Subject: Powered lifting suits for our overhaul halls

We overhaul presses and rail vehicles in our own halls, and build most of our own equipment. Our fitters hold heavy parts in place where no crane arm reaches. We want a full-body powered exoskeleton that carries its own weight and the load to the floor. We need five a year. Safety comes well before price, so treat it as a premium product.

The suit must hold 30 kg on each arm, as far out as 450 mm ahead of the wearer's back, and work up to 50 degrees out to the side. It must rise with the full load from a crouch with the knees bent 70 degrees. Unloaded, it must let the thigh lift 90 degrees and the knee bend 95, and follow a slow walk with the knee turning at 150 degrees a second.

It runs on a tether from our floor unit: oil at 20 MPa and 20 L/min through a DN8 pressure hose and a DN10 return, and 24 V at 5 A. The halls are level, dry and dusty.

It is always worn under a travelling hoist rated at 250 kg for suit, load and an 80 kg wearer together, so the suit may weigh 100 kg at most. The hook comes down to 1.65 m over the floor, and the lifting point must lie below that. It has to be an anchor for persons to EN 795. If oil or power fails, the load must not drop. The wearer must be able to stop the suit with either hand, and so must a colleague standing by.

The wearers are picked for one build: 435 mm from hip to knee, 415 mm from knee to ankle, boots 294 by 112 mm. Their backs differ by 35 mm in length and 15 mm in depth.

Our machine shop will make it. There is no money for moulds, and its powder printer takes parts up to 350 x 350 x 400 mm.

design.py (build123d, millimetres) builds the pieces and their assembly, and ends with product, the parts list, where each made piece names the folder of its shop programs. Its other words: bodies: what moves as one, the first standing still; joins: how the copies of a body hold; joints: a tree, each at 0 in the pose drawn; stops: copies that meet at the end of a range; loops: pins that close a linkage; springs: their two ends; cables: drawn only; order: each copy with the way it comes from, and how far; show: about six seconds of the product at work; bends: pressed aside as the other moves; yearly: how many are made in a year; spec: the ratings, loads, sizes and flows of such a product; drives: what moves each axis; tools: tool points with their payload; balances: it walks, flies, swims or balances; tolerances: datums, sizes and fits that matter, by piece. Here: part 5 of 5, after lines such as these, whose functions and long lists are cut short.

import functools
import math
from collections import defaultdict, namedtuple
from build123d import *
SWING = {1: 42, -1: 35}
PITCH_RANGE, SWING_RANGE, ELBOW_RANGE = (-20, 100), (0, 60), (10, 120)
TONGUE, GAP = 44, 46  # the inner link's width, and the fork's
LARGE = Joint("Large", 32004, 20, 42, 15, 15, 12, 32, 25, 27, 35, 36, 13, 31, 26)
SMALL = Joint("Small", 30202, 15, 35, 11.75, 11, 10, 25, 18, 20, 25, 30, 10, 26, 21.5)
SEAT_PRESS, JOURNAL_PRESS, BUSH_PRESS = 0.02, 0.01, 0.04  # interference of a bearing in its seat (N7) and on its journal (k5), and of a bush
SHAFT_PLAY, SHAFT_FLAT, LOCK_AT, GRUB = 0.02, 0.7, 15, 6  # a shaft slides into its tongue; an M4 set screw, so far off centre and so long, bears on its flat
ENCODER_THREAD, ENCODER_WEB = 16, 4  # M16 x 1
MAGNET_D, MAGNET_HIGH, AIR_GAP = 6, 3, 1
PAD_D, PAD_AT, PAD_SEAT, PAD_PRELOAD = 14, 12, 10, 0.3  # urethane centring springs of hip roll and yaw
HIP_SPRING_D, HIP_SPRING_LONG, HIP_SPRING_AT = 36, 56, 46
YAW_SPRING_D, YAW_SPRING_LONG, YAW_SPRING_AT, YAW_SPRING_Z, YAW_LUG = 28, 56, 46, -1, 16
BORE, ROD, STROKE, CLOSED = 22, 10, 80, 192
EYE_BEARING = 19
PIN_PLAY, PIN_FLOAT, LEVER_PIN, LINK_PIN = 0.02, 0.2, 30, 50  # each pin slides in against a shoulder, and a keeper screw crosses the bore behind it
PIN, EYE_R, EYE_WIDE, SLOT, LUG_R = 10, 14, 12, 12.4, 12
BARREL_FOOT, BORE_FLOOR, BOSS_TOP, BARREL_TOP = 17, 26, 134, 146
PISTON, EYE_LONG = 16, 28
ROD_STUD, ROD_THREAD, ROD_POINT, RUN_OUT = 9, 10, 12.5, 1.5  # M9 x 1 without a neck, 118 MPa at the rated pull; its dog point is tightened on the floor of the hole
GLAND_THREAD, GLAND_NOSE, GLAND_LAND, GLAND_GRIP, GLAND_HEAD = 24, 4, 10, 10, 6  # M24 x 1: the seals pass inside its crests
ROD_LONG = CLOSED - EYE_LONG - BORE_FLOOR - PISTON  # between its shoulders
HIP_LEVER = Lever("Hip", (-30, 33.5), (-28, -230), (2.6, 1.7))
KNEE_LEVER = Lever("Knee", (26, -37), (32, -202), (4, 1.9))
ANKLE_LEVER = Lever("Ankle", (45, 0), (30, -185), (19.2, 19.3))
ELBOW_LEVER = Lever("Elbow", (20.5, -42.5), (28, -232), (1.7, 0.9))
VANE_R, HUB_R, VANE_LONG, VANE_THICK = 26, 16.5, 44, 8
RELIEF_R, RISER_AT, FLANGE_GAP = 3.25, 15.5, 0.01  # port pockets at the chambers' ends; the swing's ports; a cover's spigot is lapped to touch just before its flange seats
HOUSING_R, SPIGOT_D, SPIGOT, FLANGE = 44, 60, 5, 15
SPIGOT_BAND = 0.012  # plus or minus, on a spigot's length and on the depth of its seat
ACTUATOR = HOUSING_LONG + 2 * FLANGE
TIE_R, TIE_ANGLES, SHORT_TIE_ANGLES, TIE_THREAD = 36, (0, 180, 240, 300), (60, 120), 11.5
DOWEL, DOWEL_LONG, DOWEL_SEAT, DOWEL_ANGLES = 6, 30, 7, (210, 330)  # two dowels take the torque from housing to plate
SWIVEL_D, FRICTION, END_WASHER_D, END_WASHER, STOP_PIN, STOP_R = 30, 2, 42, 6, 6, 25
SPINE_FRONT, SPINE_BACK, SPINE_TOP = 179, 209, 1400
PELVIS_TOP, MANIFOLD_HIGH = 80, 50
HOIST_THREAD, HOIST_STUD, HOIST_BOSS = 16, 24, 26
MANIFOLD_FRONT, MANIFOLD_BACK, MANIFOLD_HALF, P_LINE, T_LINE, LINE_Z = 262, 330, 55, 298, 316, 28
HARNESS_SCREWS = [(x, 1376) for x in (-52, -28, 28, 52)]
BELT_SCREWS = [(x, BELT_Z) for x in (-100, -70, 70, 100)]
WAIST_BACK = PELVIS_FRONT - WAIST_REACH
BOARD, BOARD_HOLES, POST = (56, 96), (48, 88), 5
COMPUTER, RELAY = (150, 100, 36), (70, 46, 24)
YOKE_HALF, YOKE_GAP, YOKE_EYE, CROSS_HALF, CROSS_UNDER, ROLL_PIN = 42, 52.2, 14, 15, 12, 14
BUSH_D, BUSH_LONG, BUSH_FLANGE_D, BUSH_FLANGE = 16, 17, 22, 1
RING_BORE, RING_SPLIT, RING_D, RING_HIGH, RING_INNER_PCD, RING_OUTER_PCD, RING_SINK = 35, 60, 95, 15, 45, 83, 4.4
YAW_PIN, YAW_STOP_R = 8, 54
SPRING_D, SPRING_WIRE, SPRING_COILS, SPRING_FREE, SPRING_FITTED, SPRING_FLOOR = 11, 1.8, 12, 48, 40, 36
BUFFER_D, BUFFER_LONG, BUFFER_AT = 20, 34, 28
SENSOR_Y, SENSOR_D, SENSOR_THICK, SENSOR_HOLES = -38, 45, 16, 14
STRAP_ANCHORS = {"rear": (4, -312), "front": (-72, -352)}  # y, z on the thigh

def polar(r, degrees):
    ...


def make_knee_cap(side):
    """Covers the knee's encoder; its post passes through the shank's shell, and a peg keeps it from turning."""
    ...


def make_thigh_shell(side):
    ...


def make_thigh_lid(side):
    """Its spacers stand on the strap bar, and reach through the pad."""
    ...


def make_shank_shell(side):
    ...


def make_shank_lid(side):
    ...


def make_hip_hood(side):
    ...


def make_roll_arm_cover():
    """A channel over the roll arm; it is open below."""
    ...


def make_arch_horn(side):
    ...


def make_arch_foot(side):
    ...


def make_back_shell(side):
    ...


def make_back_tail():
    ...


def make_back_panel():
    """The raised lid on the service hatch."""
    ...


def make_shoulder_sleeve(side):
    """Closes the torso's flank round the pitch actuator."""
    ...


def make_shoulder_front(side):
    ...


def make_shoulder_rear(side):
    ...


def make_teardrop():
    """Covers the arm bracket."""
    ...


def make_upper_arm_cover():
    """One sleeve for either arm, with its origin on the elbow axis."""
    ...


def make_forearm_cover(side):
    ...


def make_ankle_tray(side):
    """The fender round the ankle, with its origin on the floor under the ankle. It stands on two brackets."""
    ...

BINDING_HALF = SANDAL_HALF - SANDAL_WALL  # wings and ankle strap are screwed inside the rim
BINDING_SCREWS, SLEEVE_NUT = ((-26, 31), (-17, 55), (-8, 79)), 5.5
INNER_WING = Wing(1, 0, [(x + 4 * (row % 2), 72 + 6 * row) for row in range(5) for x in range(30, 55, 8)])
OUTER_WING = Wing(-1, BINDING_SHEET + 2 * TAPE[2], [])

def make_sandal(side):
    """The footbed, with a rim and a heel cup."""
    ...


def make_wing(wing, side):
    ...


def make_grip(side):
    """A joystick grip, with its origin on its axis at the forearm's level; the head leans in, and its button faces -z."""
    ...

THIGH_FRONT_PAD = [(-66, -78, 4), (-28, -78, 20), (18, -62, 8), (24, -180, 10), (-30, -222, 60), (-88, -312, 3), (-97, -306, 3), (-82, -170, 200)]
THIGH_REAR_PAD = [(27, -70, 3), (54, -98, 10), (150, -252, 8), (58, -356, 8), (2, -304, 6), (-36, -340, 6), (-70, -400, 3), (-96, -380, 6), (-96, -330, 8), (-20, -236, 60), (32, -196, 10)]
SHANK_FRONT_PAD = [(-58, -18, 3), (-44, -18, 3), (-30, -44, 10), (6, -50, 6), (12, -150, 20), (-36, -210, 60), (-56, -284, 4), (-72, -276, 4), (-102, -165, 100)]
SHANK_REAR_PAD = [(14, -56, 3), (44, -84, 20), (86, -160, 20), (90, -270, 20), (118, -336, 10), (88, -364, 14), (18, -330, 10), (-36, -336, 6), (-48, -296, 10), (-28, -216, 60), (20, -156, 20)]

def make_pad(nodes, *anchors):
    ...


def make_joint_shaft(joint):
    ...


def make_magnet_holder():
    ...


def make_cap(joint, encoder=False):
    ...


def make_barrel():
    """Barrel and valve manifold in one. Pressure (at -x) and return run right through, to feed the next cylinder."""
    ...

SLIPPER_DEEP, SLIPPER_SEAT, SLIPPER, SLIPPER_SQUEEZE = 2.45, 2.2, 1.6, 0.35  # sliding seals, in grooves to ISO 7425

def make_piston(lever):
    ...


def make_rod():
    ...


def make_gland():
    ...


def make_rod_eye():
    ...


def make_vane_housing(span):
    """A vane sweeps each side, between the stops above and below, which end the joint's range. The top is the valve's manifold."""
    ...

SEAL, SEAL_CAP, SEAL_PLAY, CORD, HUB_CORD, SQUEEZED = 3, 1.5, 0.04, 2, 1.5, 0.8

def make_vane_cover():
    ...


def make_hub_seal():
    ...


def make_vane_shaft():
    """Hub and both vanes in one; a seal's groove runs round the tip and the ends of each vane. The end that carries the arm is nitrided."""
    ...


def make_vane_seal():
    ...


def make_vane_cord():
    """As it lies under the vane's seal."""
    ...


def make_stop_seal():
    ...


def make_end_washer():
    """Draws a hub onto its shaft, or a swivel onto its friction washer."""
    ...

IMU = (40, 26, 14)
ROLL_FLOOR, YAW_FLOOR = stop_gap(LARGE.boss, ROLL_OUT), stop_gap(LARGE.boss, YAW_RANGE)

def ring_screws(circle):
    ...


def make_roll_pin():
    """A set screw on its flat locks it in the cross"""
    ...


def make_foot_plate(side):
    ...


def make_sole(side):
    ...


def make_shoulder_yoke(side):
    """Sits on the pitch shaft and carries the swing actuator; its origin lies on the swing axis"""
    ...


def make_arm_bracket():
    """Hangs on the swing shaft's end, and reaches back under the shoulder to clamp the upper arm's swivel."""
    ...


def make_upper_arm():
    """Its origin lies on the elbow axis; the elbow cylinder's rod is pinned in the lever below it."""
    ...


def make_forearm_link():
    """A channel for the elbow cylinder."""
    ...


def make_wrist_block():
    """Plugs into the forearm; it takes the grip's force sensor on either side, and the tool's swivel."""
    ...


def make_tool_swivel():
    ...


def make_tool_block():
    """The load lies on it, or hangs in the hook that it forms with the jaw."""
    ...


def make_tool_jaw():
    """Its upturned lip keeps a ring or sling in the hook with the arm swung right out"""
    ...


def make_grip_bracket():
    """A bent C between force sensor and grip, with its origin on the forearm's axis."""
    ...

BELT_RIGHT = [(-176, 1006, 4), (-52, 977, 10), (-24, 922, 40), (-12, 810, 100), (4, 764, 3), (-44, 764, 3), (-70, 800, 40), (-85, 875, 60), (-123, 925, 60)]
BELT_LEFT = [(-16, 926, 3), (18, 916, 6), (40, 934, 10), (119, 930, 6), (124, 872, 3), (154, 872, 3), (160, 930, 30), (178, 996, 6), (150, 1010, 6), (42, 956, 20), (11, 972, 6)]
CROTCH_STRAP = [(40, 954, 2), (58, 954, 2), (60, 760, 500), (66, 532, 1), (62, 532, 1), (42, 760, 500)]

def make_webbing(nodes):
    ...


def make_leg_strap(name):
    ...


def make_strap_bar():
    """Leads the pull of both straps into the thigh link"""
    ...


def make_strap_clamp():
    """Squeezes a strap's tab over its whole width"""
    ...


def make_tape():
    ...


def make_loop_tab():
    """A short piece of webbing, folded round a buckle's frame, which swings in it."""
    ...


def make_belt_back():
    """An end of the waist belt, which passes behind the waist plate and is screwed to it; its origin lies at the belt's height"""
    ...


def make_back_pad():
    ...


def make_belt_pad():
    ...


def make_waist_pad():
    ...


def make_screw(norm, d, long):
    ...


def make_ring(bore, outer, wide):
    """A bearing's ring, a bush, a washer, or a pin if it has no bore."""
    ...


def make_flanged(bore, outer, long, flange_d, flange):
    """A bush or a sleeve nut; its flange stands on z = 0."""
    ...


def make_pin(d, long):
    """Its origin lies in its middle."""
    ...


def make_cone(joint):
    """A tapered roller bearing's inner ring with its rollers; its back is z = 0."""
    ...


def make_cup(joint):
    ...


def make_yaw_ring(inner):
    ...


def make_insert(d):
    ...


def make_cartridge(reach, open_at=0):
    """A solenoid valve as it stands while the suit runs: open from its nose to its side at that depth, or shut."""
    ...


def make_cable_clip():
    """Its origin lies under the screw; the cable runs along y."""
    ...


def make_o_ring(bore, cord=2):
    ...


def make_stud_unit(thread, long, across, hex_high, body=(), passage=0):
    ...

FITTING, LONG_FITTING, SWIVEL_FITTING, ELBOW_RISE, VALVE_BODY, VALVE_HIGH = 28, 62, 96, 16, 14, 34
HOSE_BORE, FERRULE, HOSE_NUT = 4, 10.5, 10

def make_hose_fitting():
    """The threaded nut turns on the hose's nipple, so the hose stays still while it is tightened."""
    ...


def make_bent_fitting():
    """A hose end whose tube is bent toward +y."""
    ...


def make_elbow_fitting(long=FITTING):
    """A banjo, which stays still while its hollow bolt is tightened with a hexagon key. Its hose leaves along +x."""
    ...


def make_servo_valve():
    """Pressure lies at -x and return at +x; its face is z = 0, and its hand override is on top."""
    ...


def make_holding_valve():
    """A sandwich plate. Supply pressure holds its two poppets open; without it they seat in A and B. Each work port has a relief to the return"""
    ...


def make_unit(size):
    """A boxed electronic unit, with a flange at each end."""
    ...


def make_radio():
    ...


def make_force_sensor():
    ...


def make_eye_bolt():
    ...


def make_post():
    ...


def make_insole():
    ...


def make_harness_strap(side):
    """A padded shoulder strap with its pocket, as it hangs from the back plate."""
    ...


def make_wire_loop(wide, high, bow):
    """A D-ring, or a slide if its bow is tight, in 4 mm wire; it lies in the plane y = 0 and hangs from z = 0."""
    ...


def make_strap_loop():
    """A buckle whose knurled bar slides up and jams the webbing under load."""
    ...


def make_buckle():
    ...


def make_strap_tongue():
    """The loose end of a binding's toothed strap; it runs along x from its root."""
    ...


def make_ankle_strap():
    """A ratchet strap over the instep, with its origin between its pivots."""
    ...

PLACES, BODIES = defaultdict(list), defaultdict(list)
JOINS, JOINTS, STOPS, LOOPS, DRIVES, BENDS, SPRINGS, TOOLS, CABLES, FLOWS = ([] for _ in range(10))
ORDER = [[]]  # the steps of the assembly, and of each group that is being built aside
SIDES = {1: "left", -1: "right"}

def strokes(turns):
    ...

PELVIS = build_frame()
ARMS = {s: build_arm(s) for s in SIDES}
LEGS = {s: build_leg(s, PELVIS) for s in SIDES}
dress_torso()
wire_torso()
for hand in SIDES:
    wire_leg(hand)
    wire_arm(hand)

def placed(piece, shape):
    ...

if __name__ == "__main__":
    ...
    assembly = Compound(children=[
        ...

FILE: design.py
        *placed("Roll pin", make_roll_pin()),  # Roll pin
        *placed("Ankle spring", make_ring(SPRING_D - 2 * SPRING_WIRE, SPRING_D, SPRING_FITTED)),  # Ankle spring
        *placed("Foot plate left", make_foot_plate(1)),  # Foot plate left
        *placed("Foot plate right", make_foot_plate(-1)),  # Foot plate right
        *placed("Sole left", make_sole(1)),  # Sole left
        *placed("Sole right", make_sole(-1)),  # Sole right
        *placed("Shoulder yoke left", make_shoulder_yoke(1)),  # Shoulder yoke left
        *placed("Shoulder yoke right", make_shoulder_yoke(-1)),  # Shoulder yoke right
        *placed("Arm bracket", make_arm_bracket()),  # Arm bracket
        *placed("Upper arm", make_upper_arm()),  # Upper arm
        *placed("Forearm link", make_forearm_link()),  # Forearm link
        *placed("Wrist block", make_wrist_block()),  # Wrist block
        *placed("Tool swivel", make_tool_swivel()),  # Tool swivel
        *placed("Tool block", make_tool_block()),  # Tool block
        *placed("Tool jaw", make_tool_jaw()),  # Tool jaw
        *placed("Grip bracket", make_grip_bracket()),  # Grip bracket
        *placed("Large shaft", make_joint_shaft(LARGE)),  # Large shaft
        *placed("Small shaft", make_joint_shaft(SMALL)),  # Small shaft

        *placed("Magnet holder", make_magnet_holder()),  # Magnet holder
        *placed("Large bearing cap", make_cap(LARGE)),  # Large bearing cap
        *placed("Large encoder cap", make_cap(LARGE, encoder=True)),  # Large encoder cap
        *placed("Small bearing cap", make_cap(SMALL)),  # Small bearing cap
        *placed("Small encoder cap", make_cap(SMALL, encoder=True)),  # Small encoder cap
        *placed("Barrel", make_barrel()),  # Barrel
        *placed("Hip piston", make_piston(HIP_LEVER)),  # Hip piston
        *placed("Knee piston", make_piston(KNEE_LEVER)),  # Knee piston
        *placed("Ankle piston", make_piston(ANKLE_LEVER)),  # Ankle piston
        *placed("Elbow piston", make_piston(ELBOW_LEVER)),  # Elbow piston
        *placed("Rod", make_rod()),  # Rod
        *placed("Gland", make_gland()),  # Gland
        *placed("Rod eye", make_rod_eye()),  # Rod eye
        *placed("Vane housing", make_vane_housing(PITCH_RANGE)),  # Vane housing
        *placed("Swing housing", make_vane_housing(SWING_RANGE)),  # Swing housing
        *placed("Vane cover", make_vane_cover()),  # Vane cover
        *placed("Vane shaft", make_vane_shaft()),  # Vane shaft
        *placed("Vane seal", make_vane_seal()),  # Vane seal
        *placed("Stop seal", make_stop_seal()),  # Stop seal
        *placed("Hub seal", make_hub_seal()),  # Hub seal
        *placed("End washer", make_end_washer()),  # End washer
        *placed("Arch horn left", make_arch_horn(1)),  # Arch horn left
        *placed("Arch horn right", make_arch_horn(-1)),  # Arch horn right
        *placed("Arch foot left", make_arch_foot(1)),  # Arch foot left
        *placed("Arch foot right", make_arch_foot(-1)),  # Arch foot right
        *placed("Back shell left", make_back_shell(1)),  # Back shell left
        *placed("Back shell right", make_back_shell(-1)),  # Back shell right
        *placed("Back tail", make_back_tail()),  # Back tail
        *placed("Back panel", make_back_panel()),  # Back panel
        *placed("Shoulder sleeve left", make_shoulder_sleeve(1)),  # Shoulder sleeve left
        *placed("Shoulder sleeve right", make_shoulder_sleeve(-1)),  # Shoulder sleeve right
        *placed("Shoulder front cover left", make_shoulder_front(1)),  # Shoulder front cover left
        *placed("Shoulder front cover right", make_shoulder_front(-1)),  # Shoulder front cover right
        *placed("Shoulder rear cover left", make_shoulder_rear(1)),  # Shoulder rear cover left
        *placed("Shoulder rear cover right", make_shoulder_rear(-1)),  # Shoulder rear cover right
        *placed("Teardrop cover", make_teardrop()),  # Teardrop cover
        *placed("Upper arm cover", make_upper_arm_cover()),  # Upper arm cover
        *placed("Forearm cover left", make_forearm_cover(1)),  # Forearm cover left
        *placed("Forearm cover right", make_forearm_cover(-1)),  # Forearm cover right
        *placed("Grip left", make_grip(1)),  # Grip left
        *placed("Grip right", make_grip(-1)),  # Grip right
        *placed("Roll arm cover", make_roll_arm_cover()),  # Roll arm cover
        *placed("Hip hood left", make_hip_hood(1)),  # Hip hood left
        *placed("Hip hood right", make_hip_hood(-1)),  # Hip hood right
        *placed("Thigh shell left", make_thigh_shell(1)),  # Thigh shell left
        *placed("Thigh shell right", make_thigh_shell(-1)),  # Thigh shell right
        *placed("Thigh lid left", make_thigh_lid(1)),  # Thigh lid left
        *placed("Thigh lid right", make_thigh_lid(-1)),  # Thigh lid right
        *placed("Shank shell left", make_shank_shell(1)),  # Shank shell left
        *placed("Shank shell right", make_shank_shell(-1)),  # Shank shell right
        *placed("Shank lid left", make_shank_lid(1)),  # Shank lid left
        *placed("Shank lid right", make_shank_lid(-1)),  # Shank lid right
        *placed("Knee cap left", make_knee_cap(1)),  # Knee cap left
        *placed("Knee cap right", make_knee_cap(-1)),  # Knee cap right
        *placed("Ankle tray left", make_ankle_tray(1)),  # Ankle tray left
        *placed("Ankle tray right", make_ankle_tray(-1)),  # Ankle tray right
        *placed("Sandal left", make_sandal(1)),  # Sandal left
        *placed("Sandal right", make_sandal(-1)),  # Sandal right
        *placed("Toe binding left", make_wing(INNER_WING, 1)),  # Toe binding left
        *placed("Toe binding right", make_wing(INNER_WING, -1)),  # Toe binding right
        *placed("Binding flap left", make_wing(OUTER_WING, 1)),  # Binding flap left
        *placed("Binding flap right", make_wing(OUTER_WING, -1)),  # Binding flap right
        *placed("Thigh front pad", make_pad(THIGH_FRONT_PAD)),  # Thigh front pad
        *placed("Thigh rear pad", make_pad(THIGH_REAR_PAD, *STRAP_ANCHORS.values())),  # Thigh rear pad
        *placed("Shank front pad", make_pad(SHANK_FRONT_PAD)),  # Shank front pad
        *placed("Shank rear pad", make_pad(SHANK_REAR_PAD)),  # Shank rear pad
        *placed("Waist pad", make_waist_pad()),  # Waist pad
        *placed("Leg strap left", make_leg_strap("Leg strap left")),  # Leg strap left
        *placed("Leg strap right", make_leg_strap("Leg strap right")),  # Leg strap right
        *placed("Strap flap", make_leg_strap("Strap flap")),  # Strap flap
        *placed("Strap tail", make_leg_strap("Strap tail")),  # Strap tail
        *placed("Strap bar", make_strap_bar()),  # Strap bar
        *placed("Strap clamp", make_strap_clamp()),  # Strap clamp
        *placed("Strap loop", make_strap_loop()),  # Strap loop
        *placed("Loop tab", make_loop_tab()),  # Loop tab
        *placed("Hook tape", make_tape()),  # Hook tape
        *placed("Loop tape", make_tape()),  # Loop tape
        *placed("Harness strap left", make_harness_strap(1)),  # Harness strap left
        *placed("Harness strap right", make_harness_strap(-1)),  # Harness strap right
        *placed("Belt left", make_webbing(BELT_LEFT)),  # Belt left
        *placed("Belt right", make_webbing(BELT_RIGHT)),  # Belt right
        *placed("Belt back", make_belt_back()),  # Belt back
        *placed("Back pad", make_back_pad()),  # Back pad
        *placed("Crotch strap", make_webbing(CROTCH_STRAP)),  # Crotch strap
        *placed("Belt pad", make_belt_pad()),  # Belt pad
        *placed("Harness slide", make_wire_loop(56, 40, 4)),  # Harness slide
        *placed("D-ring", make_wire_loop(54, 54, 26)),  # D-ring
        *placed("Belt ring", make_wire_loop(36, 44, 17)),  # Belt ring
        *placed("Belt buckle", make_buckle()),  # Belt buckle
        *placed("Strap tongue", make_strap_tongue()),  # Strap tongue
        *placed("Ankle strap", make_ankle_strap()),  # Ankle strap
        *placed("Sole sensor", make_insole()),  # Sole sensor
        *placed("Servo valve", make_servo_valve()),  # Servo valve
        *placed("Holding valve", make_holding_valve()),  # Holding valve
        *placed("Pressure sensor", make_stud_unit(6, 5, 10, 5, [(9, 9)])),  # Pressure sensor
        *placed("Shut-off valve", make_cartridge(MANIFOLD_HIGH - 17, MANIFOLD_HIGH - LINE_Z)),  # Shut-off valve
        *placed("Dump valve", make_cartridge(T_LINE - MANIFOLD_FRONT - 6)),  # Dump valve
        *placed("Tether coupling", make_stud_unit(16, 10, 22, 10, [(20, 14), (26, 34), (21, 18), (17, 26)], 8)),  # Tether coupling
        *placed("Return union", make_stud_unit(16, 10, 22, 44, [(18, 6), (25, 18), (19, 24)], 10)),  # Return union
        *placed("Hose fitting", make_hose_fitting()),  # Hose fitting
        *placed("Bent hose fitting", make_bent_fitting()),  # Bent hose fitting
        *placed("Elbow fitting", make_elbow_fitting()),  # Elbow fitting
        *placed("Long hose fitting", make_stud_unit(8, 7, HOSE_NUT, 26, [(13, 8), (8, 4), (FERRULE, LONG_FITTING - 38)], HOSE_BORE)),  # Long hose fitting
        *placed("Swivel elbow", make_elbow_fitting(SWIVEL_FITTING)),  # Swivel elbow
        *placed("Port plug", make_stud_unit(8, 7, 12, 4)),  # Port plug
        *placed("Gallery plug", make_screw("ISO4026", 6, 5)),  # Gallery plug
        *placed("Set screw", make_screw("ISO4026", 4, GRUB)),  # Set screw
        *placed("Keeper screw M4x16", make_screw("ISO4026", 4, 16)),  # Keeper screw M4x16
        *placed("Encoder", make_stud_unit(ENCODER_THREAD, ENCODER_WEB, 0, 0, [(20, 6), (14, 2)])),  # Encoder
        *placed("Encoder magnet", make_ring(0, MAGNET_D, MAGNET_HIGH)),  # Encoder magnet
        *placed("Force sensor", make_force_sensor()),  # Force sensor
        *placed("Enabling button", make_stud_unit(16, 20, 0, 0, [(19, 2), (14, 2)])),  # Enabling button
        *placed("Stop button", make_stud_unit(16, 20, 0, 0, [(19, 3), (22, 5)])),  # Stop button
        *placed("Control computer", make_unit(COMPUTER)),  # Control computer
        *placed("Safety relay", make_unit(RELAY)),  # Safety relay
        *placed("Inertial unit", make_unit(IMU)),  # Inertial unit
        *placed("Radio unit", make_radio()),  # Radio unit
        *placed("Hoist eye", make_eye_bolt()),  # Hoist eye
        *placed("Bumper", make_stud_unit(6, 8, 0, 0, [(22, 4)])),  # Bumper
        *placed("Centring spring", make_ring(0, PAD_D - 0.1, PAD_SEAT + ROLL_FLOOR - TONGUE / 2 + PAD_PRELOAD)),  # Centring spring
        *placed("Hip spring", make_ring(0, HIP_SPRING_D, HIP_SPRING_LONG)),  # Hip spring
        *placed("Yaw spring", make_stud_unit(8, 12, 0, 0, [(YAW_SPRING_D, YAW_SPRING_LONG)])),  # Yaw spring
        *placed("Ankle buffer", make_stud_unit(6, 8, 0, 0, [(BUFFER_D, BUFFER_LONG)])),  # Ankle buffer
        *placed("Bearing 32004 outer ring", make_cup(LARGE)),  # Bearing 32004 outer ring
        *placed("Bearing 32004 inner ring", make_cone(LARGE)),  # Bearing 32004 inner ring
        *placed("Bearing 30202 outer ring", make_cup(SMALL)),  # Bearing 30202 outer ring
        *placed("Bearing 30202 inner ring", make_cone(SMALL)),  # Bearing 30202 inner ring
        *placed("Bearing 6005 outer ring", make_ring(32.6, 47, 12)),  # Bearing 6005 outer ring
        *placed("Bearing 6005 inner ring", make_ring(25, 32, 12)),  # Bearing 6005 inner ring
        *placed("Eye bearing", make_ring(PIN + 0.02, EYE_BEARING, 9)),  # Eye bearing
        *placed("Roll bush", make_flanged(ROLL_PIN + 0.03, BUSH_D + BUSH_PRESS, BUSH_LONG, BUSH_FLANGE_D, BUSH_FLANGE)),  # Roll bush
        *placed("Yaw bearing outer ring", make_yaw_ring(inner=False)),  # Yaw bearing outer ring
        *placed("Yaw bearing inner ring", make_yaw_ring(inner=True)),  # Yaw bearing inner ring
        *placed("Large shim", make_ring(LARGE.seat + 0.1, LARGE.shim, (GAP - TONGUE) / 2)),  # Large shim
        *placed("Small shim", make_ring(SMALL.seat + 0.1, SMALL.shim, (GAP - TONGUE) / 2)),  # Small shim
        *placed("Friction washer", make_ring(SWIVEL_D + 0.2, 43, FRICTION)),  # Friction washer
        *placed("Piston seal", make_ring(BORE - 2 * SLIPPER_DEEP, BORE + 2 * SLIPPER_SQUEEZE, SLIPPER)),  # Piston seal
        *placed("Rod seal", make_ring(ROD - 2 * SLIPPER_SQUEEZE, ROD + 2 * SLIPPER_DEEP, SLIPPER)),  # Rod seal
        *placed("Wiper", make_ring(ROD - 2 * SLIPPER_SQUEEZE, ROD + 2 * SLIPPER_DEEP, SLIPPER)),  # Wiper
        *placed("Vane cord", make_vane_cord()),  # Vane cord
        *placed("Stop cord", make_ring(0, CORD, VANE_LONG)),  # Stop cord
        *placed("O-ring 18x2", make_o_ring(18)),  # O-ring 18x2
        *placed("O-ring 21x2", make_o_ring(21)),  # O-ring 21x2
        *placed("O-ring 29.5x1.5", make_o_ring(29.5, HUB_CORD)),  # O-ring 29.5x1.5
        *placed("O-ring 56x2", make_o_ring(56)),  # O-ring 56x2
        *placed("Pin 10x30", make_pin(PIN, LEVER_PIN)),  # Pin 10x30
        *placed("Pin 10x50", make_pin(PIN, LINK_PIN)),  # Pin 10x50
        *placed("Stop pin", make_ring(0, STOP_PIN + 0.01, 16)),  # Stop pin
        *placed("Yaw stop pin", make_ring(0, YAW_PIN + 0.01, 32)),  # Yaw stop pin
        *placed("Dowel", make_ring(0, DOWEL + 0.01, DOWEL_LONG)),  # Dowel
        *placed("Board post", make_post()),  # Board post
        *placed("Cable clip", make_cable_clip()),  # Cable clip
        *placed("Insert M4", make_insert(4)),  # Insert M4
        *placed("Insert M6", make_insert(6)),  # Insert M6
        *placed("Sleeve nut", make_flanged(4, SLEEVE_NUT, 5, 10, 1)),  # Sleeve nut
        *placed("Sunk screw M8x20", make_screw("ISO10642", 8, 20)),  # Sunk screw M8x20
        *placed("Tapping screw", make_screw("TAPPING", 2.9, 13)),  # Tapping screw
        *placed("Button screw M3x5", make_screw("ISO7380", 3, 5)),  # Button screw M3x5
        *placed("Button screw M4x6", make_screw("ISO7380", 4, 6)),  # Button screw M4x6
        *placed("Button screw M4x8", make_screw("ISO7380", 4, 8)),  # Button screw M4x8
        *placed("Button screw M4x10", make_screw("ISO7380", 4, 10)),  # Button screw M4x10
        *placed("Button screw M4x16", make_screw("ISO7380", 4, 16)),  # Button screw M4x16
        *placed("Button screw M4x35", make_screw("ISO7380", 4, 35)),  # Button screw M4x35
        *placed("Button screw M6x10", make_screw("ISO7380", 6, 10)),  # Button screw M6x10
        *placed("Button screw M6x12", make_screw("ISO7380", 6, 12)),  # Button screw M6x12
        *placed("Button screw M6x16", make_screw("ISO7380", 6, 16)),  # Button screw M6x16
        *placed("Button screw M6x20", make_screw("ISO7380", 6, 20)),  # Button screw M6x20
        *placed("Cap screw M4x16", make_screw("ISO4762", 4, 16)),  # Cap screw M4x16
        *placed("Cap screw M4x35", make_screw("ISO4762", 4, 35)),  # Cap screw M4x35
        *placed("Cap screw M4x40", make_screw("ISO4762", 4, 40)),  # Cap screw M4x40
        *placed("Cap screw M4x50", make_screw("ISO4762", 4, 50)),  # Cap screw M4x50
        *placed("Cap screw M6x20", make_screw("ISO4762", 6, 20)),  # Cap screw M6x20
        *placed("Cap screw M6x25", make_screw("ISO4762", 6, 25)),  # Cap screw M6x25
        *placed("Cap screw M6x40", make_screw("ISO4762", 6, 40)),  # Cap screw M6x40
        *placed("Cap screw M6x100", make_screw("ISO4762", 6, 100)),  # Cap screw M6x100
        *placed("Cap screw M8x35", make_screw("ISO4762", 8, 35)),  # Cap screw M8x35
        *placed("Cap screw M8x40", make_screw("ISO4762", 8, 40)),  # Cap screw M8x40
        *placed("Cap screw M8x65", make_screw("ISO4762", 8, 65)),  # Cap screw M8x65
    ])


# ================================================================ the product

AL, STEEL, NYLON = "aluminium 7075-T6", "alloy steel 42CrMo4", "PA12"
BLUE, RED, CLOTH, BRASS = "#1d3563 paint", "#b8372b rubber", "#1c1c1c fabric", "brass"
BRONZE, GOLD, OLIVE, BLACK = (f"{dye} anodised aluminium" for dye in ("#8f7a45", "#d09a3c", "#6a6548", "#242424"))


def thread(male, d, pitch, a, b, u=0, v=0):
    return {"male": male, "d": d, "pitch": pitch, "from": [u, v, a], "to": [u, v, b]}


def made(material, finish, **more):
    return {"material": material, "finish": finish, **more}


def bought(name, finish, material, grams, *threads):
    return {"bought": name, "finish": finish, "material": material, "grams": grams, **({"threads": list(threads)} if threads else {})}


def grommets(spots, face, deep):
    return [{"male": False, "d": 6, "pitch": 1, "from": [x, face, z], "to": [x, face + deep, z]} for x, z in spots]


HARNESS = "padded diving harness with belt, D-rings and buckle"
BINDING = "ratchet strap of a snowshoe binding"
STRAP_LOOP = "sliding-bar buckle for 50 mm webbing, on a sew-on tab"
BINDING_THREADS = [{"male": False, "d": 4, "pitch": 0.7, "from": [k * BINDING_HALF, 0, 0], "to": [k * (BINDING_HALF - 5), 0, 0]} for k in (-1, 1)]
SENSOR_THREADS = [thread(False, 4, 0.7, face, floor, *polar(SENSOR_HOLES, turn + 120 * k)) for face, floor, turn in ((0, 7, 0), (SENSOR_THICK, SENSOR_THICK - 7, 60)) for k in range(3)]
PISTON_THREAD = thread(False, ROD_STUD, 1, PISTON, PISTON - ROD_POINT + 2)
LARGE_BEARING, SMALL_BEARING = "tapered roller bearing 32004 X, 20 x 42 x 15", "tapered roller bearing 30202, 15 x 35 x 11.75"
YAW_BEARING = "sealed crossed roller bearing RU66, 35 x 95 x 15"
PIECES = {
    "Spine": made(AL, BRONZE),
    "Pelvis": made(AL, BRONZE),
    "Shoulder ear": made(AL, BRONZE),
    "Shoulder beam": made(AL, BRONZE),
    "Manifold": made(AL, BLACK),
    "Back plate": made("aluminium 5052-H32", "#8a7a58 anodised aluminium"),
    "Waist plate": made(AL, "#8a7a58 anodised aluminium"),
    "Waist bracket": made(AL, BLACK),
    "Waist slide": made(AL, BLACK),
    "Limb board": made("FR4", "green plastic"),
    "Roll arm": made(AL, BRONZE),
    "Hip beam": made(AL, BRONZE),
    "Hip junction": made(AL, BRONZE),
    "Thigh link": made(AL, BRONZE),
    "Shank link": made(AL, BRONZE),
    "Ankle cross": made(AL, OLIVE),
    "Ankle yoke": made(AL, OLIVE),
    "Roll pin": made(STEEL, "steel"),
    "Ankle spring": made("spring steel", "zinc steel"),
    "Foot plate left": made(AL, OLIVE),
    "Foot plate right": made(AL, OLIVE),
    "Sole left": made("rubber", "#3a322a rubber"),
    "Sole right": made("rubber", "#3a322a rubber"),
    "Shoulder yoke left": made(AL, BRONZE),
    "Shoulder yoke right": made(AL, BRONZE),
    "Arm bracket": made(AL, BRONZE),
    "Upper arm": made(AL, BRONZE),
    "Forearm link": made(AL, BRONZE),
    "Wrist block": made(AL, GOLD),
    "Tool swivel": made(AL, OLIVE),
    "Tool block": made(AL, BLACK),
    "Tool jaw": made(AL, BRONZE),
    "Grip bracket": made("aluminium 5052-H32", BLACK),
    "Large shaft": made(STEEL, "steel"),
    "Small shaft": made(STEEL, "steel"),
    "Magnet holder": made(AL, "aluminium"),
    "Large bearing cap": made(AL, "aluminium"),
    "Large encoder cap": made(AL, "aluminium"),
    "Small bearing cap": made(AL, "aluminium"),
    "Small encoder cap": made(AL, "aluminium"),
    "Barrel": made(AL, BLACK, threads=[thread(False, GLAND_THREAD, 1, BARREL_TOP, BARREL_TOP - GLAND_GRIP)]),
    "Hip piston": made("phosphor bronze", "bronze", threads=[PISTON_THREAD]),
    "Knee piston": made("phosphor bronze", "bronze", threads=[PISTON_THREAD]),
    "Ankle piston": made("phosphor bronze", "bronze", threads=[PISTON_THREAD]),
    "Elbow piston": made("phosphor bronze", "bronze", threads=[PISTON_THREAD]),
    "Rod": made(STEEL, "chrome", threads=[thread(True, ROD_STUD, 1, 0, -ROD_THREAD), thread(True, ROD_STUD, 1, ROD_LONG, ROD_LONG + ROD_THREAD)]),
    "Gland": made("phosphor bronze", "bronze", threads=[thread(True, GLAND_THREAD, 1, -2.5, 1.2 - GLAND_GRIP)]),
    "Rod eye": made(STEEL, "nickel", threads=[thread(False, ROD_STUD, 1, -EYE_LONG, ROD_POINT - 2 - EYE_LONG)]),
    "Vane housing": made(AL, BLACK),
    "Swing housing": made(AL, BLACK),
    "Vane cover": made(AL, BLACK),
    "Vane shaft": made(STEEL, "steel"),
    "Vane seal": made("PTFE", "#6a5a40 plastic"),
    "Stop seal": made("PTFE", "#6a5a40 plastic"),
    "Hub seal": made("PTFE", "#6a5a40 plastic"),
    "End washer": made("stainless steel 303", "stainless steel"),
    "Arch horn left": made(NYLON, BLUE),
    "Arch horn right": made(NYLON, BLUE),
    "Arch foot left": made(NYLON, BLUE),
    "Arch foot right": made(NYLON, BLUE),
    "Back shell left": made(NYLON, BLUE),
    "Back shell right": made(NYLON, BLUE),
    "Back tail": made(NYLON, BLUE),
    "Back panel": made(NYLON, BLUE),
    "Shoulder sleeve left": made(NYLON, BLUE),
    "Shoulder sleeve right": made(NYLON, BLUE),
    "Shoulder front cover left": made(NYLON, BLUE),
    "Shoulder front cover right": made(NYLON, BLUE),
    "Shoulder rear cover left": made(NYLON, BLUE),
    "Shoulder rear cover right": made(NYLON, BLUE),
    "Teardrop cover": made(NYLON, BLUE),
    "Upper arm cover": made(NYLON, BLUE),
    "Forearm cover left": made(NYLON, BLUE),
    "Forearm cover right": made(NYLON, BLUE),
    "Grip left": made(NYLON, "#c8c8c4 paint"),
    "Grip right": made(NYLON, "#c8c8c4 paint"),
    "Roll arm cover": made(NYLON, BLUE),
    "Hip hood left": made(NYLON, BLUE),
    "Hip hood right": made(NYLON, BLUE),
    "Thigh shell left": made(NYLON, BLUE),
    "Thigh shell right": made(NYLON, BLUE),
    "Thigh lid left": made(NYLON, BLUE),
    "Thigh lid right": made(NYLON, BLUE),
    "Shank shell left": made(NYLON, BLUE),
    "Shank shell right": made(NYLON, BLUE),
    "Shank lid left": made(NYLON, BLUE),
    "Shank lid right": made(NYLON, BLUE),
    "Knee cap left": made(NYLON, BLUE),
    "Knee cap right": made(NYLON, BLUE),
    "Ankle tray left": made(NYLON, BLUE),
    "Ankle tray right": made(NYLON, BLUE),
    "Sandal left": made(NYLON, "#b4af9e plastic"),
    "Sandal right": made(NYLON, "#b4af9e plastic"),
    "Toe binding left": made("rubber CR", "#5c5e58 rubber"),
    "Toe binding right": made("rubber CR", "#5c5e58 rubber"),
    "Binding flap left": made("rubber CR", "#5c5e58 rubber"),
    "Binding flap right": made("rubber CR", "#5c5e58 rubber"),
    "Thigh front pad": made("foam", RED),
    "Thigh rear pad": made("foam", RED),
    "Shank front pad": made("foam", RED),
    "Shank rear pad": made("foam", RED),
    "Waist pad": made("foam", RED),
    "Leg strap left": made("fabric", CLOTH),
    "Leg strap right": made("fabric", CLOTH),
    "Strap flap": made("fabric", CLOTH),
    "Strap tail": made("fabric", CLOTH),
    "Strap bar": made(AL, BRONZE),
    "Strap clamp": made(AL, BLACK),
    "Strap loop": bought(STRAP_LOOP, "stainless steel", "stainless steel 316", 14),
    "Loop tab": bought(STRAP_LOOP, CLOTH, "fabric", 2),
    "Hook tape": bought("sew-on hook tape 30 x 56", CLOTH, "fabric", 1),
    "Loop tape": bought("sew-on loop tape 30 x 56", CLOTH, "fabric", 1),
    "Harness strap left": bought(HARNESS, CLOTH, "fabric", 260, *grommets(HARNESS_SCREWS[2:], SPINE_FRONT - 3, -8)),
    "Harness strap right": bought(HARNESS, CLOTH, "fabric", 260, *grommets(HARNESS_SCREWS[:2], SPINE_FRONT - 3, -8)),
    "Belt left": bought(HARNESS, CLOTH, "fabric", 25),
    "Belt right": bought(HARNESS, CLOTH, "fabric", 35),
    "Belt back": bought(HARNESS, CLOTH, "fabric", 20, *grommets([(x, 0) for x, _ in BELT_SCREWS[2:]], WAIST_BACK, 8)),
    "Back pad": bought(HARNESS, CLOTH, "foam", 60),
    "Crotch strap": bought(HARNESS, CLOTH, "fabric", 12),
    "Belt pad": bought(HARNESS, RED, "foam", 1),
    "Harness slide": bought(HARNESS, "stainless steel", "stainless steel 316", 19),
    "D-ring": bought(HARNESS, "stainless steel", "stainless steel 316", 19),
    "Belt ring": bought(HARNESS, "black plastic", "acetal (POM)", 3),
    "Belt buckle": bought(HARNESS, "#4a2a22 plastic", "acetal (POM)", 40),
    "Strap tongue": bought(BINDING, "#2a2a28 plastic", "TPU", 4),
    "Ankle strap": bought(BINDING, "#2a2a28 plastic", "TPU", 35, *BINDING_THREADS),
    "Sole sensor": bought("capacitive load pad 60 x 68, 2 kN, 24 V", "#e4dfcc plastic", "PET", 12),
    "Servo valve": bought("servo valve ISO 10372-01 with face seals and locating pin, ports blocked when unfed, hand override, 6 L/min, 210 bar, coil 80 ohm 40 mA", "black paint", "stainless steel 304", 190),
    "Holding valve": bought("sandwich valve ISO 10372-01 with face seals: leak-free poppets in A and B, piloted open from P, and two adjustable port reliefs set to 210 bar", BLACK, AL, 80),
    "Pressure sensor": bought("pressure sensor 400 bar, 3.3 V, M6", "stainless steel", "stainless steel 316", 12, thread(True, 6, 1, 0, -5)),
    "Shut-off valve": bought("solenoid cartridge valve, normally closed, 24 V 14 W, 250 bar, 20 L/min", "black paint", "stainless steel 304", 230, thread(True, 16, 1.5, 0, -12)),
    "Dump valve": bought("solenoid cartridge valve, normally open, with 230 bar relief, 24 V 14 W", "black paint", "stainless steel 304", 230, thread(True, 16, 1.5, 0, -12)),
    "Tether coupling": bought("flat-face quick coupling DN8, M16x1.5, 300 bar", "stainless steel", "stainless steel 316", 240, thread(True, 16, 1.5, 0, -10)),
    "Return union": bought("check valve 0.5 bar with screwed hose union DN10, M16x1.5, 250 bar", "zinc steel", "free-cutting steel 11SMnPb30", 210, thread(True, 16, 1.5, 0, -10)),
    "Hose fitting": bought("crimped hose end DN4 with swivelling male nut, M8x1, 400 bar", BRASS, "free-cutting steel 11SMnPb30", 18, thread(True, 8, 1, 0, -7)),
    "Bent hose fitting": bought("crimped hose end DN4, bent 45 degrees, with swivelling male nut, M8x1, 400 bar", BRASS, "free-cutting steel 11SMnPb30", 22, thread(True, 8, 1, 0, -7)),
    "Elbow fitting": bought("banjo hose end DN4 with socket-head hollow bolt, M8x1, 400 bar", BRASS, "free-cutting steel 11SMnPb30", 26, thread(True, 8, 1, 0, -7)),
    "Long hose fitting": bought("port adapter and crimped hose end DN4 with swivel nut, M8x1, 400 bar", BRASS, "free-cutting steel 11SMnPb30", 44, thread(True, 8, 1, 0, -7)),
    "Swivel elbow": bought("banjo with socket-head hollow bolt, swivel and hose end DN4, M8x1, 400 bar", BRASS, "free-cutting steel 11SMnPb30", 90, thread(True, 8, 1, 0, -7)),
    "Port plug": bought("sealing plug M8x1", BRASS, "free-cutting steel 11SMnPb30", 7, thread(True, 8, 1, 0, -7)),
    "Gallery plug": bought("screw plug M6 x 5 with thread sealant, 400 bar", "blackened steel", "steel C45", 1, thread(True, 6, 1, 0, -5)),
    "Set screw": {"bought": "ISO4026 M4x6"},
    "Keeper screw M4x16": {"bought": "ISO4026 M4x16"},
    "Encoder": bought("absolute magnetic encoder, 14 bit SSI, 3.3 V, M16x1", "#8c3b2c paint", "aluminium 6061-T6", 9, thread(True, ENCODER_THREAD, 1, 0, -ENCODER_WEB)),
    "Encoder magnet": bought("diametrically magnetised disc magnet 6 x 3, N35H", "nickel", "NdFeB", 0.6),
    "Force sensor": bought("six-axis force sensor 45 x 16, 580 N, CAN, 24 V", "stainless steel", "stainless steel 304", 92, *SENSOR_THREADS),
    "Enabling button": bought("enabling push button 16 mm, two contacts, 24 V 1 A", "#4f9a9a plastic", "PC", 10),
    "Stop button": bought("latching stop button 16 mm, two break contacts, 24 V 3 A", "#d8d8d4 plastic", "PC", 14),
    "Control computer": bought("real-time control computer, 24 V 25 W, 5 CAN ports, Ethernet", "aluminium", "aluminium 6063-T6", 750),
    "Safety relay": bought("two-channel safety relay with fuses, 24 V 6 A", "#d8b820 plastic", "PC", 110),
    "Inertial unit": bought("inertial measurement unit, CAN, 24 V", "#c86a1e paint", "aluminium 6061-T6", 30),
    "Radio unit": bought("radio stop receiver, 24 V, stops when its sender's signal is lost", "#e6e6e0 plastic", "ABS", 90),
    "Hoist eye": bought("swivelling anchor eye M16 for persons, EN 795 type A, 1000 kg in any direction", "zinc steel", STEEL, 300, thread(True, HOIST_THREAD, 2, 0, -HOIST_STUD)),
    "Bumper": bought("screw-in bumper 22 x 4, M6", "#e8e8e4 plastic", "PA6", 4, thread(True, 6, 1, 0, -8)),
    "Centring spring": bought("urethane spring 14 x 23, 90 Shore A", "#c89a28 rubber", "rubber", 4),
    "Hip spring": bought("urethane spring 36 x 56, 90 Shore A", "#c89a28 rubber", "rubber", 66),
    "Yaw spring": bought("urethane spring 28 x 56 with stud M8, 90 Shore A", "#c89a28 rubber", "rubber", 50, thread(True, 8, 1.25, 0, -12)),
    "Ankle buffer": bought("urethane buffer 20 x 34 with stud M6, 95 Shore A", "black rubber", "rubber", 17, thread(True, 6, 1, 0, -8)),
    "Bearing 32004 outer ring": bought(LARGE_BEARING, "steel", "bearing steel 100Cr6", 36),
    "Bearing 32004 inner ring": bought(LARGE_BEARING, "steel", "bearing steel 100Cr6", 62),
    "Bearing 30202 outer ring": bought(SMALL_BEARING, "steel", "bearing steel 100Cr6", 22),
    "Bearing 30202 inner ring": bought(SMALL_BEARING, "steel", "bearing steel 100Cr6", 33),
    "Bearing 6005 outer ring": {"bought": "BEARING 6005"},
    "Bearing 6005 inner ring": {"bought": "BEARING 6005"},
    "Eye bearing": bought("spherical plain bearing GE10, 10 x 19 x 9", "steel", "bearing steel 100Cr6", 12),
    "Roll bush": bought("flanged plain bush 14 x 16 x 17, ISO 3547, steel-backed with PTFE lining", "steel", "steel DC01", 8),
    "Yaw bearing outer ring": bought(YAW_BEARING, "blackened steel", "bearing steel 100Cr6", 420),
    "Yaw bearing inner ring": bought(YAW_BEARING, "blackened steel", "bearing steel 100Cr6", 200, *(thread(False, 4, 0.7, RING_HIGH, 0, *at) for at in ring_screws(RING_INNER_PCD))),
    "Large shim": bought("shim ring DIN 988 25 x 35 x 1", "steel", "steel DC01", 4),
    "Small shim": bought("shim ring DIN 988 18 x 25 x 1", "steel", "steel DC01", 2),
    "Friction washer": bought("friction washer 30 x 43 x 2", "#5a4a38 plastic", "phenolic laminate", 3),
    "Piston seal": bought("piston seal 22 x 17.1 x 2.2, 400 bar", "#2a6a8a rubber", "rubber NBR", 1),
    "Rod seal": bought("rod seal 10 x 14.9 x 2.2, ISO 7425-2, 400 bar", "#2a6a8a rubber", "rubber NBR", 1),
    "Wiper": bought("rod wiper 10 x 14.9 x 2.2", "black rubber", "rubber NBR", 1),
    "Vane cord": bought("round cord 2 mm, NBR 70, 54 long", "black rubber", "rubber NBR", 0.2),
    "Stop cord": bought("round cord 2 mm, NBR 70, 44 long", "black rubber", "rubber NBR", 0.2),
    "O-ring 18x2": {"bought": "ORING 18x2", "material": "rubber NBR"},
    "O-ring 21x2": {"bought": "ORING 21x2", "material": "rubber NBR"},
    "O-ring 29.5x1.5": {"bought": "ORING 29.5x1.5", "material": "rubber NBR"},
    "O-ring 56x2": {"bought": "ORING 56x2", "material": "rubber NBR"},
    "Pin 10x30": bought("hardened pin 10f7 x 30", "steel", "bearing steel 100Cr6", 18),
    "Pin 10x50": bought("hardened pin 10f7 x 50", "steel", "bearing steel 100Cr6", 31),
    "Stop pin": bought("hardened dowel ISO 8734 6m6 x 16", "steel", "bearing steel 100Cr6", 4),
    "Yaw stop pin": bought("hardened dowel ISO 8734 8m6 x 32", "steel", "bearing steel 100Cr6", 13),
    "Dowel": bought("hardened dowel ISO 8734 6m6 x 30", "steel", "bearing steel 100Cr6", 7),
    "Board post": bought("hexagon spacer M3 x 5, male and female", "brass", "brass C360", 1, thread(True, 3, 0.5, 0, -6), thread(False, 3, 0.5, POST, 0.5)),
    "Cable clip": bought("cable clip for 8 mm, M4", "black plastic", "PA6", 2),
    "Insert M4": {"bought": "INSERT M4x8"},
    "Insert M6": {"bought": "INSERT M6x8"},
    "Sleeve nut": bought("flanged sleeve nut M4 x 5", "stainless steel", "stainless steel 304", 1, thread(False, 4, 0.7, -4, 1)),
    "Sunk screw M8x20": {"bought": "ISO10642 M8x20"},
    "Tapping screw": {"bought": "TAPPING 2.9x13"},
    "Button screw M3x5": {"bought": "ISO7380 M3x5"},
    "Button screw M4x6": {"bought": "ISO7380 M4x6"},
    "Button screw M4x8": {"bought": "ISO7380 M4x8"},
    "Button screw M4x10": {"bought": "ISO7380 M4x10"},
    "Button screw M4x16": {"bought": "ISO7380 M4x16"},
    "Button screw M4x35": {"bought": "ISO7380 M4x35"},
    "Button screw M6x10": {"bought": "ISO7380 M6x10"},
    "Button screw M6x12": {"bought": "ISO7380 M6x12"},
    "Button screw M6x16": {"bought": "ISO7380 M6x16"},
    "Button screw M6x20": {"bought": "ISO7380 M6x20"},
    "Cap screw M4x16": {"bought": "ISO4762 M4x16"},
    "Cap screw M4x35": {"bought": "ISO4762 M4x35"},
    "Cap screw M4x40": {"bought": "ISO4762 M4x40"},
    "Cap screw M4x50": {"bought": "ISO4762 M4x50"},
    "Cap screw M6x20": {"bought": "ISO4762 M6x20"},
    "Cap screw M6x25": {"bought": "ISO4762 M6x25"},
    "Cap screw M6x40": {"bought": "ISO4762 M6x40"},
    "Cap screw M6x100": {"bought": "ISO4762 M6x100"},
    "Cap screw M8x35": {"bought": "ISO4762 M8x35"},
    "Cap screw M8x40": {"bought": "ISO4762 M8x40"},
    "Cap screw M8x65": {"bought": "ISO4762 M8x65"},
}


def pose(hip=(0, 0), knee=(0, 0), ankle=(0, 0), pitch=0, swing=None, elbow=0):
    move = {}
    for k, (s, side) in enumerate(SIDES.items()):
        move.update(strokes({f"{side} hip pitch": hip[k], f"{side} knee": knee[k], f"{side} ankle pitch": ankle[k], f"{side} elbow": elbow}))
        move.update({f"{side} shoulder pitch": pitch, f"{side} shoulder swing": 0 if swing is None else swing - SWING[s]})
    return move


def spigot_limits(flange, *levels):
    """Holds the faces of an actuator's cover or housing, each given by radius and height, from the face of its flange."""
    return {"datums": [[0, -TIE_R, flange]], "features": [{"at": [0, -r, z], "place": SPIGOT_BAND} for r, z in levels]}

HOUSING_LIMITS = spigot_limits(FLANGE + FLANGE_GAP, (VANE_R, FLANGE + SPIGOT), (VANE_R, ACTUATOR - FLANGE - SPIGOT), (TIE_R, ACTUATOR - FLANGE - FLANGE_GAP))

product = {
    "name": "Full-body hydraulic exoskeleton",
    "yearly": 5,
    "pieces": {name: piece if "bought" in piece else {"folder": name.lower().replace(" ", "_"), **piece} for name, piece in PIECES.items()},
    "tolerances": {"Vane cover": spigot_limits(FLANGE, (VANE_R, FLANGE + SPIGOT)), "Vane housing": HOUSING_LIMITS, "Swing housing": HOUSING_LIMITS},
    "bodies": dict(BODIES),
    "joins": JOINS,
    # Arm twist and tool swivel are set with a hexagon key. The links suit one size of wearer; the back plate shifts in height, and the waist plate in depth
    "joints": JOINTS,
    "stops": STOPS,
    "loops": LOOPS,
    "bends": BENDS,
    "springs": SPRINGS,
    "drives": DRIVES,  # a cylinder's is listed on its rod, and turns its axis through the loop
    "tools": TOOLS,
    "balances": True,  # it is the wearer who keeps the balance; empty, the suit hangs from its hoist eye
    # Oil: 20 MPa and 20 L/min from the floor unit, which has the pump, the filter, the cooler and an accumulator for the peaks. Pressure comes by a quick
    #   coupling and the shut-off valve; the return leaves by a check valve and a screwed union, which neither fits the pressure hose nor shuts itself.
    #   DN4 hoses run from actuator to actuator: junction, hip, knee, ankle; and pitch, swing, elbow. With a whole leg at top speed they lose 0.6 MPa
    #   each way up to the knee. Pressure enters every barrel at its -x gallery: that is the inner hose on the left leg and the outer one on the right.
    # 24 V, 4 A: from the floor unit by the white tether cable to the safety relay's fused terminals; on to the computer (1 A) with the torso's inertial
    #   unit, to the radio stops, and by a feed, fused at 1 A, that joins each of the four trunks, to the limb boards (0.1 A each). Behind a board's own
    #   0.5 A fuse, the hand loom feeds the force sensor and the forearm's inertial unit, and the sole lead the load pads.
    # 24 V switched, 2 A: from the safety relay to the shut-off and dump valves (0.6 A each), and by the same feeds, fused at 1 A, to the valve drivers.
    # 3.3 V, 0.3 A: made on each limb board, for its controller, pressure sensors and encoders.
    # Each of the 12 servo valves (80 ohm, 40 mA) has a current loop on its limb's board (DRV8871, series resistor, shunt and INA240), and one loom to an
    #   axis socket; the leads of its two pressure sensors and of its encoder join that loom at the valve's plug. The hip pitch encoder has a socket of its own.
    # The computer reads the hip roll encoders and the supply's pressure sensor itself, and boards, force sensors and inertial units by CAN.
    # The sole sensors reach the second bus socket of their leg's board, and each enabling button, by the hand loom, that of its arm's board.
    #   Letting go of it halts only that arm; the legs go on following the wearer.
    # Stop: each grip's stop button has a four-core lead of its own to the two channels of the safety relay; so have the radio stops. An open channel takes
    #   the valves' supply away, shuts the oil off and dumps the pressure. The holding valves then seat, so no load hangs on a servo spool, and their reliefs
    #   let a shock over 21 MPa out to the return. The hoist, under which the suit is always worn, catches it. After a reset, a helper can lower the load by the
    #   servo valves' hand overrides, each behind a window or hole; with no pressure, he must take a cover off and back off the relief,
    #   which may let the load go all at once. A throttled way to lower it from outside is still missing, and nobody may wear the suit before it is there and tested.
    #   There is no friction brake and no fan.
    "cables": CABLES,
    "order": ORDER[0],
    "show": [
        {"move": pose((62, 62), (64, 64), (2, 2), 20, 15, -55), "seconds": 1.5},
        {"move": pose(pitch=65, swing=12, elbow=-30), "seconds": 1.5},
        {"move": pose((45, -6), (45, 0), (-14, 6), 25, 20, 0), "seconds": 1},
        {"move": pose((-6, 45), (0, 45), (6, -14), 25, 20, 0), "seconds": 1},
        {"move": pose(), "seconds": 1},
    ],
    "spec": {"grams": 80000, "volts": 24, "flows": FLOWS},
}
